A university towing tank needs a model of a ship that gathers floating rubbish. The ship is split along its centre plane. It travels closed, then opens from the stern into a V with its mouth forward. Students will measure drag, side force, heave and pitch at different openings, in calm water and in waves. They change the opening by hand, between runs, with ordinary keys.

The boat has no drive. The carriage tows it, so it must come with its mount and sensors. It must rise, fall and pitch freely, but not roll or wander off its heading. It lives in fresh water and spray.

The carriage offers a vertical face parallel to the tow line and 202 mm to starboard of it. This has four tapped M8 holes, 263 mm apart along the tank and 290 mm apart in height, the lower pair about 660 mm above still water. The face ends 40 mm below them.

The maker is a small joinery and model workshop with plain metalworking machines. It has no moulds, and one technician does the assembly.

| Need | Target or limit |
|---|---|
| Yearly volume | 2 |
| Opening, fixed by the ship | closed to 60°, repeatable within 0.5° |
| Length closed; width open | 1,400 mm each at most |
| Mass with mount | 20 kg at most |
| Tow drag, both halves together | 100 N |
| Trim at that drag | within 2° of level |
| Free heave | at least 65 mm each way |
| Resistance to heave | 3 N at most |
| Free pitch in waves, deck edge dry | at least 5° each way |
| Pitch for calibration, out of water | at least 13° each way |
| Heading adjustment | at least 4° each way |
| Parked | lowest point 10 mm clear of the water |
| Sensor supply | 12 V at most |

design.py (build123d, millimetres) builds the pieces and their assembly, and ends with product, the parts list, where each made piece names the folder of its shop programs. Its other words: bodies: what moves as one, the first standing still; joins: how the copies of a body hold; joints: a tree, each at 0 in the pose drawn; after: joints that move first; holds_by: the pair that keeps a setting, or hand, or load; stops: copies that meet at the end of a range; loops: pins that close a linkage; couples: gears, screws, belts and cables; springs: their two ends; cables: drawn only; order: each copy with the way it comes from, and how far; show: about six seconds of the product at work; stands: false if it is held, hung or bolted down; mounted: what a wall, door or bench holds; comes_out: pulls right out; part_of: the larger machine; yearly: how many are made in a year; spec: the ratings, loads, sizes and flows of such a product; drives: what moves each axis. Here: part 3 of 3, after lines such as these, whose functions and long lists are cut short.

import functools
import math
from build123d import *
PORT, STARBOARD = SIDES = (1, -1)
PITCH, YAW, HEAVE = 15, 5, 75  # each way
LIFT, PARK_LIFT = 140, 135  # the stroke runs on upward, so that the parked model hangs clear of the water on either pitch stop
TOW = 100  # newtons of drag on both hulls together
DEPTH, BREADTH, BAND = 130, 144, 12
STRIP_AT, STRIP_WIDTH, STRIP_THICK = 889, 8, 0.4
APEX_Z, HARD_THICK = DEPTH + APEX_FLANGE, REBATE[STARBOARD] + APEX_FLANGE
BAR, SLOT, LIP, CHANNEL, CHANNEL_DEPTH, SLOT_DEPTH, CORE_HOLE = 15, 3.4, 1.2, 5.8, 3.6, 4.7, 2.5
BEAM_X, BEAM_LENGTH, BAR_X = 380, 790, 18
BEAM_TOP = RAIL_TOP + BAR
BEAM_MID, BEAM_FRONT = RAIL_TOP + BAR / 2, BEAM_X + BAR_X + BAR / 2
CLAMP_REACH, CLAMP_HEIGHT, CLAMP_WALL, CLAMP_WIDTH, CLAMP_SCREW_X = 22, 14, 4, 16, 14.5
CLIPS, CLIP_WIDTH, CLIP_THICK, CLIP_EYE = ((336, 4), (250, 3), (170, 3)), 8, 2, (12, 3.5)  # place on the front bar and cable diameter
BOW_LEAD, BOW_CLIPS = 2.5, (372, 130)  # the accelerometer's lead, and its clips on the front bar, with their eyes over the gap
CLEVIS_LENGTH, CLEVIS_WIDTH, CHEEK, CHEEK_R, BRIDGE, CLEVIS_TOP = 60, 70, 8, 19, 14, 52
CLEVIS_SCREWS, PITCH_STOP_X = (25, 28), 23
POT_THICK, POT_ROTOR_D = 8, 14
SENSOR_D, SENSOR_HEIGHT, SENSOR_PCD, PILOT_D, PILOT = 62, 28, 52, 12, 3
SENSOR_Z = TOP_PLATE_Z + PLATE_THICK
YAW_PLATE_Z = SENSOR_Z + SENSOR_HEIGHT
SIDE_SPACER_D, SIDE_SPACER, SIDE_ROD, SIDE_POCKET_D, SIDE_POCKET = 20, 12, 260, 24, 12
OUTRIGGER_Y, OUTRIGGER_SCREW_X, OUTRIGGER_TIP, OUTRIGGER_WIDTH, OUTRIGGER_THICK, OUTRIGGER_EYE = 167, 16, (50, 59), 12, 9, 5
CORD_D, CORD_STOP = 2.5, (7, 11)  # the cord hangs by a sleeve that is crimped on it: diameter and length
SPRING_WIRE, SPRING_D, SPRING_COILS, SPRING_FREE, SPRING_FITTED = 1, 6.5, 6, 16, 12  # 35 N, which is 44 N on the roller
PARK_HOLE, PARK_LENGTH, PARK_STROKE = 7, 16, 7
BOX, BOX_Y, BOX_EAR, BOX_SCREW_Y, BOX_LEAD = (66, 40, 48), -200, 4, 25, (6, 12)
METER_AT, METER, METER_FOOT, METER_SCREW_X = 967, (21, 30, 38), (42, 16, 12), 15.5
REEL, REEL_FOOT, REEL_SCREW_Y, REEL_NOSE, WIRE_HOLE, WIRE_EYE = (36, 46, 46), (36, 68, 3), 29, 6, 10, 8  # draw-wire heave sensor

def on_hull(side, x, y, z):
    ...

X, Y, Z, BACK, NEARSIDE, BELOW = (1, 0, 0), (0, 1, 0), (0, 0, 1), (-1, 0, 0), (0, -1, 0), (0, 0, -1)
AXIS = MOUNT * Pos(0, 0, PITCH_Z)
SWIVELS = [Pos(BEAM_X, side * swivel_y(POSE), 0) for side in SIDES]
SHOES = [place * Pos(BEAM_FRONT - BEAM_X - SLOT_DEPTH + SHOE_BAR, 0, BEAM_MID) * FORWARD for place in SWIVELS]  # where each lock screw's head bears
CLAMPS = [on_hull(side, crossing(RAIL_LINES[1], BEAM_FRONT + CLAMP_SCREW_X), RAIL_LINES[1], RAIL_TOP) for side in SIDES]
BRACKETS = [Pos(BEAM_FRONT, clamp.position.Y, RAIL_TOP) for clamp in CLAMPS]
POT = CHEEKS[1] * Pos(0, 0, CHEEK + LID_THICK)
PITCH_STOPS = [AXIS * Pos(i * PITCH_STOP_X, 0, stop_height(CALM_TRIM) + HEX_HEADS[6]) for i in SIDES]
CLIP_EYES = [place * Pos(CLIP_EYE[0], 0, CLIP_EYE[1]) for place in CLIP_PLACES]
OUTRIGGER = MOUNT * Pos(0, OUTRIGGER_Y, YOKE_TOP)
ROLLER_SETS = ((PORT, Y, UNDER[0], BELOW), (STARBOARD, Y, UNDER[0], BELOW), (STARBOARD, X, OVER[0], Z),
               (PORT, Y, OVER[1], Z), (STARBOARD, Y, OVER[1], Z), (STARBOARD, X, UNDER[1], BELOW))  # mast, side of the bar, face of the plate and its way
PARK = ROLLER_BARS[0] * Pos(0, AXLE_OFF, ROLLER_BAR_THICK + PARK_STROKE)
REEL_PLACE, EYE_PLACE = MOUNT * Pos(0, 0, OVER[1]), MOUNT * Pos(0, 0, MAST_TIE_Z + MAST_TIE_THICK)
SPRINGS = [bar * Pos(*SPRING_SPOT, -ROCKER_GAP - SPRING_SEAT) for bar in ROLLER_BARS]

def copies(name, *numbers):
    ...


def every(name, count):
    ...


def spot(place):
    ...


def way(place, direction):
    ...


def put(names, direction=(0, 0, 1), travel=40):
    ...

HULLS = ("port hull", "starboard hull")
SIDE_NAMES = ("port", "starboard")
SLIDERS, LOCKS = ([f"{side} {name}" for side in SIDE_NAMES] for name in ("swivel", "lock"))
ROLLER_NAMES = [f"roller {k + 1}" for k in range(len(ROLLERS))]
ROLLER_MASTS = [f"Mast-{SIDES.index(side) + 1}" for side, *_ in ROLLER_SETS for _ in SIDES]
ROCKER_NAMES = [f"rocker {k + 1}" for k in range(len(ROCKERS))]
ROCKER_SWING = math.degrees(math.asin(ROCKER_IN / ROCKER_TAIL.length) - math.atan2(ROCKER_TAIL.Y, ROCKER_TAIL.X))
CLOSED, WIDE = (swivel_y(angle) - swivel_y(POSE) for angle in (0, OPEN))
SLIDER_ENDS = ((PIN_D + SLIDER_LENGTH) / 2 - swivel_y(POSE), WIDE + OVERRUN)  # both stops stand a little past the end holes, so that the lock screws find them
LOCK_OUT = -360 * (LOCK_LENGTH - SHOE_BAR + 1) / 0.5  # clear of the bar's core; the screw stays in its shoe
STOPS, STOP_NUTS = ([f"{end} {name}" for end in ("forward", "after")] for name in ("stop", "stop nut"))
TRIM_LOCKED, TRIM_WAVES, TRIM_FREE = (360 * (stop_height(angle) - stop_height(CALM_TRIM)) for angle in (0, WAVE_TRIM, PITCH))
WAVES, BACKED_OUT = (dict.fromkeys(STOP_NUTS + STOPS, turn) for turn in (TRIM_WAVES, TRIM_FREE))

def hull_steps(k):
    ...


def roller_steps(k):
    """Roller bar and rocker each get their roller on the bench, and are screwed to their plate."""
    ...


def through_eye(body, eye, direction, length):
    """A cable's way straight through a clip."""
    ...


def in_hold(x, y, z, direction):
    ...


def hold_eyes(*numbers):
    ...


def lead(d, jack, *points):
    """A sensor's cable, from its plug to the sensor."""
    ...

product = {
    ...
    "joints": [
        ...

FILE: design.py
        {"name": "park screw", "type": "screw", "on": "guide", "moves": "park screw", "at": spot(PARK), "axis": NEARSIDE, "pitch": 1, "range": [0, 360 * PARK_STROKE],
         "after": {"heave": PARK_LIFT}},
        # The four yaw screws are slackened first and tightened after
        {"name": "yaw", "type": "hinge", "on": "masts", "moves": "clevis", "at": [BEAM_X, 0, YAW_PLATE_Z], "axis": Z, "range": [-YAW, YAW],
         "holds_by": ["Yaw washer-1", "Yaw plate-1"]},
        # The drag acts below the pitch axis and pulls the bows down. Discs moved aft offset that moment at the same displacement, up to the whole of the rated tow:
        # first to the after rods, then to a rod in the apex plate. The forward stop holds the model near level until the tow takes up the offset.
        # Both stops are opened a little for waves, backed right out to calibrate the pitch sensors, and run down to lock the pitch for handling.
        *({"name": name, "type": "screw", "on": "clevis", "moves": name, "at": spot(place), "axis": Z, "pitch": 1, "range": [TRIM_LOCKED, TRIM_FREE],
           "after": {STOP_NUTS[k]: TRIM_FREE}, "holds_by": [f"Pitch stop nut-{k + 1}", "Clevis-1"]} for k, (name, place) in enumerate(zip(STOPS, PITCH_STOPS))),
        *({"name": name, "type": "screw", "on": stop, "moves": name, "at": spot(place), "axis": BELOW, "pitch": 1, "range": [0, TRIM_FREE]}
          for name, stop, place in zip(STOP_NUTS, STOPS, PITCH_STOPS)),
        {"name": "pitch", "type": "hinge", "on": "clevis", "moves": "beam", "at": spot(AXIS), "axis": Y, "range": [-PITCH, PITCH], "after": BACKED_OUT, "holds_by": "load"},
        # Hulls and beam make a triangle: the apex pivot, and a swivel on each hull whose slider is locked at an index hole of the beam.
        # Like holes on both sides set the V, and put the tow point on its bisector, square to the beam.
        *({"name": name, "type": "slide", "on": "beam", "moves": name, "at": spot(place * Pos(0, 0, BEAM_MID)), "axis": [0, side, 0], "range": list(SLIDER_ENDS),
           "after": {LOCKS[k]: LOCK_OUT, SLIDERS[1 - k]: 0, "heave": 0, "yaw": 0, "pitch": 0}, "holds_by": [f"Lock shoe-{k + 1}", "Beam bar-1"]}
          for k, (side, name, place) in enumerate(zip(SIDES, SLIDERS, SWIVELS))),
        *({"name": name, "type": "screw", "on": slider, "moves": name, "at": spot(place), "axis": BACK, "pitch": 0.5,
           "range": [LOCK_OUT, 0], "comes_out": True} for name, slider, place in zip(LOCKS, SLIDERS, SHOES)),
        {"name": "port hull", "type": "hinge", "on": SLIDERS[0], "moves": "port hull", "at": spot(SWIVELS[0] * Pos(0, 0, BEAM_MID)), "axis": Z},
        {"name": "starboard hull", "type": "hinge", "on": "port hull", "moves": "starboard hull", "at": [0, 0, APEX_Z], "axis": BELOW},
        # The outer clamps hold the hulls upright. Their screws are slackened first and tightened after
        *({"name": f"{side} beam nut", "type": "slide", "on": "beam", "moves": f"{side} beam nut", "at": spot(place * Pos(-LIP, 0, BAR / 2)), "axis": Y}
          for side, place in zip(SIDE_NAMES, BRACKETS)),
        *({"name": f"{side} outer slider", "type": "hinge", "on": f"{side} beam nut", "moves": f"{side} outer slider", "at": spot(place * Pos(CLAMP_WALL / 2, 0, BAR / 2)), "axis": X}
          for side, place in zip(SIDE_NAMES, BRACKETS)),
        *({"name": f"{side} outer nut", "type": "slide", "on": f"{side} hull", "moves": f"{side} outer nut", "at": spot(place * Pos(0, 0, -LIP)), "axis": way(place, X)}
          for side, place in zip(SIDE_NAMES, CLAMPS)),
    ],
    "loops": [
        {"between": [SLIDERS[1], "starboard hull"], "at": spot(SWIVELS[1] * Pos(0, 0, BEAM_MID)), "axis": Z},
        *({"between": [f"{side} outer slider", f"{side} outer nut"], "at": spot(place * Pos(0, 0, CLAMP_WALL / 2)), "axis": Z} for side, place in zip(SIDE_NAMES, CLAMPS)),
    ],
    "couples": [{"follows": name, "drive": "heave", "between": [f"Roller tyre-{k + 1}", ROLLER_MASTS[k]], "friction": True} for k, name in enumerate(ROLLER_NAMES)],
    "springs": [{"copy": f"Roller spring-{k + 1}", "from": ["guide", spot(place * Pos(0, 0, SPRING_FITTED))], "to": [name, spot(place)]}
                for k, (name, place) in enumerate(zip(ROCKER_NAMES, SPRINGS))],
    "stops": [
        {"joint": "heave", "at": -HEAVE, "between": ["Mast tie-1", "Lower buffer-1"]},
        {"joint": "heave", "at": LIFT, "between": ["Mast tie-1", "Upper buffer-1"]},
        *({"joint": name, "at": 0, "between": [f"Roller tyre-{2 * k + 2}", ROLLER_MASTS[2 * k]]} for k, name in enumerate(ROCKER_NAMES)),
        *({"joint": name, "at": ROCKER_SWING, "between": [f"Rocker-{k + 1}", f"Roller bar-{k + 1}"]} for k, name in enumerate(ROCKER_NAMES)),
        *({"joint": "yaw", "at": i * YAW, "between": ["Yaw screw-1", "Yaw plate-1"]} for i in SIDES),
        {"joint": "pitch", "at": -PITCH, "between": ["Pivot base-1", "Pitch stop-1"]},
        {"joint": "pitch", "at": PITCH, "between": ["Pivot base-1", "Pitch stop-2"]},
        *({"joint": name, "at": SLIDER_ENDS[0], "between": [f"Swivel slider-{k + 1}", "Closed stop-1"]} for k, name in enumerate(SLIDERS)),
        *({"joint": name, "at": SLIDER_ENDS[1], "between": [f"Swivel slider-{k + 1}", f"Open stop-{k + 1}"]} for k, name in enumerate(SLIDERS)),
    ],
    # The model has no drive. The carriage's amplifier feeds each sensor through its own M12 socket and screened cable:
    #   socket 1, 10 V 60 mA: force sensor, two bridges (drag and side force)
    #   socket 2, 5 V 1 mA: pitch potentiometer
    #   socket 3, 12 V 25 mA: inclinometer
    #   socket 4, 12 V 10 mA: bow accelerometer
    #   socket 5, 5 V 5 mA: heave sensor
    # Amplifier, logger and stop circuit belong to the carriage. The last two entries are the heave sensor's wire, and a light cord from the outrigger to the top plate.
    "cables": [
        lead(4, 0, ("masts", (410, 390, 452), BELOW), ("masts", (422, 385, 386), (0, -0.2, -1)), ("beam", (436, 282, 308), BELOW), ("beam", (414, 366, 188), (0, 0.2, -1)),
             *through_eye("beam", CLIP_EYES[0], NEARSIDE, CLIP_WIDTH),
             ("beam", (410, 308, 208), (0, -0.1, 1)), ("beam", (404, 278, 238), NEARSIDE), ("beam", (400, 200, 226), NEARSIDE),
             ("clevis", (386, 100, 246), (-0.1, -1, 0.2)), ("clevis", (BEAM_X, SENSOR_D / 2 + 8, SENSOR_Z + SENSOR_HEIGHT / 2), NEARSIDE)),
        lead(3, 1, ("masts", (410, 515, 472), BELOW), ("masts", (380, 515, 365), (0, -0.7, -1)), ("beam", (450, 332, 286), (0, -0.6, -1)),
             ("beam", (422, 292, 190), (-0.2, -0.6, -1)), ("beam", spot(CLIP_EYES[1]), NEARSIDE), ("beam", (386, 212, 172), (-1, -1, 0)), ("beam", (360, 165, 166), (-0.3, -1, 0)), ("beam", (350, 80, 166), (-0.4, -1, 0)),
             ("beam", (314, 0, 178), NEARSIDE), ("clevis", spot(POT * Pos(-CHEEK_R - 7, 0, POT_THICK / 2)), X)),
        lead(3, 2, ("masts", (490, 490, 505), (0, -0.2, -1)), ("masts", (500, 372, 350), (0.1, -0.3, -1)), ("beam", (538, 335, 250), (0.1, -0.2, -1)), ("beam", (535, 300, 176), (-0.4, -0.8, -0.5)),
             ("beam", (458, 240, 168), (-0.7, -1, 0)), ("beam", spot(CLIP_EYES[2]), NEARSIDE), ("beam", (392, 136, 180), (-0.8, -1, 0.4)), ("beam", (330, 70, 200), (-0.5, -1, 0.5)),
             ("beam", (312, -30, 250), (0.2, -1, 0.4)), ("beam", (376, -128, 266), (0.4, -1, 0)),
             ("beam", (BEAM_X + BOX_LEAD[0], BOX_Y + BOX_LEAD[1], BEAM_TOP + BOX[2] + 4), BELOW)),
        # The bow lead hangs only as far as the beam's end. A loop from the middle of the slider's travel follows the V; beyond it the lead is clipped along the hold
        lead(BOW_LEAD, 3, ("masts", (496, 608, 470), (0.2, 0, -1)), ("masts", (446, 566, 270), (-0.3, -0.4, -1)), ("beam", (396, 460, 164), (-0.3, -1, -0.3)),
             *(point for eye in CLIP_EYES[len(CLIPS):] for point in through_eye("beam", eye, NEARSIDE, CLIP_WIDTH)),
             ("beam", (408, 104, 168), X), ("beam", (432, 150, 160), (0.1, 1, 0)), in_hold(452, 30, 150, (-0.3, 0.6, -1)), *hold_eyes(2),
             in_hold(518, 30, 70, (0, 0.1, -1)), *hold_eyes(4, 3, 1, 0),
             in_hold(958, 58, 156, (0.2, 0.4, 1)), in_hold(968, 46, 220, (0.1, -1, 0)), in_hold(METER_AT, METER[1] - 8, DEPTH + METER[2] + 5, BELOW)),
        lead(3, 4, ("guide", (462, 170, 940), (0, -0.4, 1)), ("guide", (455, 50, 1070), (-0.4, -1, 0.3)), ("guide", spot(REEL_PLACE * Pos(REEL[0] / 2 + REEL_NOSE, 0, REEL[2] / 2)), BACK)),
        {"d": 0.5, "finish": "stainless steel", "through": [["guide", spot(REEL_PLACE * Pos(0, 0, -REEL_NOSE)), BELOW], ["masts", spot(EYE_PLACE * Pos(0, 0, WIRE_EYE + 6)), BELOW]]},
        {"d": CORD_D, "finish": "black rubber", "through": [
            *(["masts", spot(OUTRIGGER * Pos(*OUTRIGGER_TIP, z)), BELOW] for z in (OUTRIGGER_THICK + CORD_STOP[1], 0)), ["masts", (432, 180, 258), (0, -0.4, -1)],
            ["clevis", (432, 130, 204), NEARSIDE], ["clevis", (415, 62, 250), (-0.2, -1, 0.3)],
            ["clevis", (BEAM_X + CLEVIS_SCREWS[0], CLEVIS_SCREWS[1] + 3.5, SENSOR_Z + 2), NEARSIDE]]},
    ],
    "order": [
        *hull_steps(0),
        {"group": "starboard hull", "steps": hull_steps(1)}, put("@starboard hull", NEARSIDE, 100),
        {"group": "apex", "steps": [{"put": ["Apex plate-1"]}, put("Apex bush-1", BELOW)]}, put("@apex"),
        put(every("Apex screw", 2)), put("Pivot washer-1"), put("Pivot screw-1"),
        {"group": "beam", "steps": [
            {"put": ["Beam bar-2"]}, put(every("Open stop", 2), BACK), put(every("Swivel slider", 2), X), put("Beam bar-1", X),
            *(put(copies("Slot nut", *numbers), Y, BEAM_LENGTH) for numbers in ((7, 8), (3, 4), (1, 2), (13,), (11,), (10,), (5, 6), (9,), (12,))),
            {"group": "base", "steps": [{"put": ["Pivot base-1"]}, put("Closed stop-1", BELOW)]}, put("@base"), put(every("Base screw", 4), BELOW),
            put("Inclinometer-1"), put(every("Inclinometer screw", 4), Z, 60), put(every("Beam tie", 2)), put(every("Tie screw", 4)),
            put("Slider nut-1", Y, 100), put("Slider nut-2", NEARSIDE, 100), put(every("Clamp slider", 2), X), put(every("Slider screw", 2), X),
            put(every("Lock shoe", 2), X), put(every("Lock screw", 2), X)]},
        put("@beam", Z, 200), put(every("Swivel pin", 2)), put(every("Swivel screw", 2), Z, 60), put(every("Clamp screw", 2)),
        {"group": "clevis", "steps": [{"put": ["Clevis-1"]}, *(step for k in (1, 2) for step in (
            {"group": f"pitch stop {k}", "steps": [{"put": [f"Pitch stop-{k}"]}, put(f"Pitch stop nut-{k}")]}, put(f"@pitch stop {k}", BELOW, 70)))]},
        put("@clevis", Z, 60), put("Pitch shaft-1", NEARSIDE, 100), put(every("Shaft set screw", 2), X),
        *(step for k, out in ((1, Y), (2, NEARSIDE)) for step in (
            put(f"Pitch collar-{k}", out), put([f"Bearing inner ring-{k}", f"Bearing outer ring-{k}"], out), put(f"Bearing cap-{k}", out))),
        put(every("Cap screw", 3), Y), put(["Potentiometer housing-1", "Potentiometer rotor-1"], NEARSIDE), put(every("Potentiometer screw", 3), NEARSIDE),
        {"group": "sensor", "steps": [{"put": ["Top plate-1"]}, put("Force sensor-1"), put(every("Sensor screw", 4), BELOW)]},
        put("@sensor"), put(every("Top plate screw", 4)),
        {"group": "rig", "steps": [
            {"put": ["Mast tie-1"]}, put("Wire eye-1"), put(every("Mast", 2), BELOW, 300), put(every("Collar pin", 2), BACK, 70),
            {"group": "lower guide", "steps": [
                {"put": ["Guide plate-1"]}, *(step for k in (0, 1, 2) for step in roller_steps(k)), put(every("Lower buffer", 2)), put("Park screw-1", Y)]},
            put("@lower guide", BELOW, 520),
            {"group": "upper guide", "steps": [
                {"put": ["Guide plate-2"]}, *(step for k in (3, 4, 5) for step in roller_steps(k)), put(every("Upper buffer", 2), BELOW),
                put("Heave sensor-1"), put(every("Heave sensor screw", 2), Z, 60)]},
            put("@upper guide", Z, 220),
            # The springs go in through the roller bars once the masts stand between the rollers
            *(put(f"{name}-{k + 1}", out) for k, (_, out, _, _) in enumerate(ROLLER_SETS) for name in ("Roller spring", "Spring screw")),
            put(every("Hanger", 2), NEARSIDE), put(every("Hanger screw", 12), NEARSIDE), put(every("Foot bolt", 4), NEARSIDE), put(every("Carriage bolt", 4), Y),
            put("Guide web-1", BACK), put(every("Web screw", 8), BACK),
            # The yoke is glued on last, while guide and tie hold the masts parallel
            {"group": "yoke", "steps": [
                {"put": ["Yoke-1"]}, put("Side rod-1", Z, 60), put("Side washer-1", BELOW), put("Side nut-1", BELOW),
                put("Yaw plate-1", BELOW), put(every("Yoke washer", 4)), put(every("Yoke screw", 4), Z, 70),
                *(put(copy, Z, SIDE_ROD) for copy in ("Side spacer-1", "Side bar-1", "Side washer-2", "Side nut-2")),
                put("Outrigger-1"), put(every("Outrigger screw", 2))]},
            put("@yoke", BELOW, 70), put(every("Mast pin", 2), BACK, 70)]},
        put("@rig"), put(every("Yaw washer", 4), Z, 70), put(every("Yaw screw", 4), Z, 70),
        {"group": "cable arm", "steps": [
            {"put": ["Cable arm-1"]}, put(every("Socket", 4), BELOW), put(every("Socket nut", 4)), put("Socket-5"), put("Socket nut-5", BELOW)]},
        put("@cable arm", X), put(every("Arm screw", 2), X), put(every("Plug", 4), BELOW), put("Plug-5"),
        put(["Large clip-1", *every("Small clip", 2), *every("Bow lead clip", 2)]), put(every("Clip screw", 5)), put("Cord stop-1"),
    ],
    "show": [
        {"move": dict.fromkeys(LOCKS, LOCK_OUT), "seconds": 0.4},
        {"move": dict.fromkeys(SLIDERS, CLOSED), "seconds": 1.1},
        {"move": dict.fromkeys(SLIDERS, WIDE), "seconds": 1.5},
        {"move": {**dict.fromkeys(LOCKS, 0), **WAVES}, "seconds": 0.4},
        {"move": {"heave": 45, "pitch": -5, "yaw": 2}, "seconds": 0.9},
        {"move": {"heave": -35, "pitch": 5, "yaw": -2}, "seconds": 1.2},
        {"move": {"heave": 0, "pitch": 0, "yaw": 0}, "seconds": 0.7},
    ],
    "stands": False,
    "mounted": every("Hanger", 2),
    "part_of": "towing-tank carriage",  # the guide is bolted to it, and the model floats below
    "drives": [],  # the carriage tows it, the waves move it, and the V is set by hand
    "spec": {
        "grams": 16600,  # an estimate: 10 kg of model, and 6.6 kg of yoke, masts and heave guide
        "volts": 12,
        "loads": [{"on": f"{name.capitalize()}-1", "newtons": TOW / 2, "way": BACK, "at": spot(on_hull(side, STRIP_AT, 0, DEPTH / 3))} for side, name in zip(SIDES, HULLS)],
    },
}
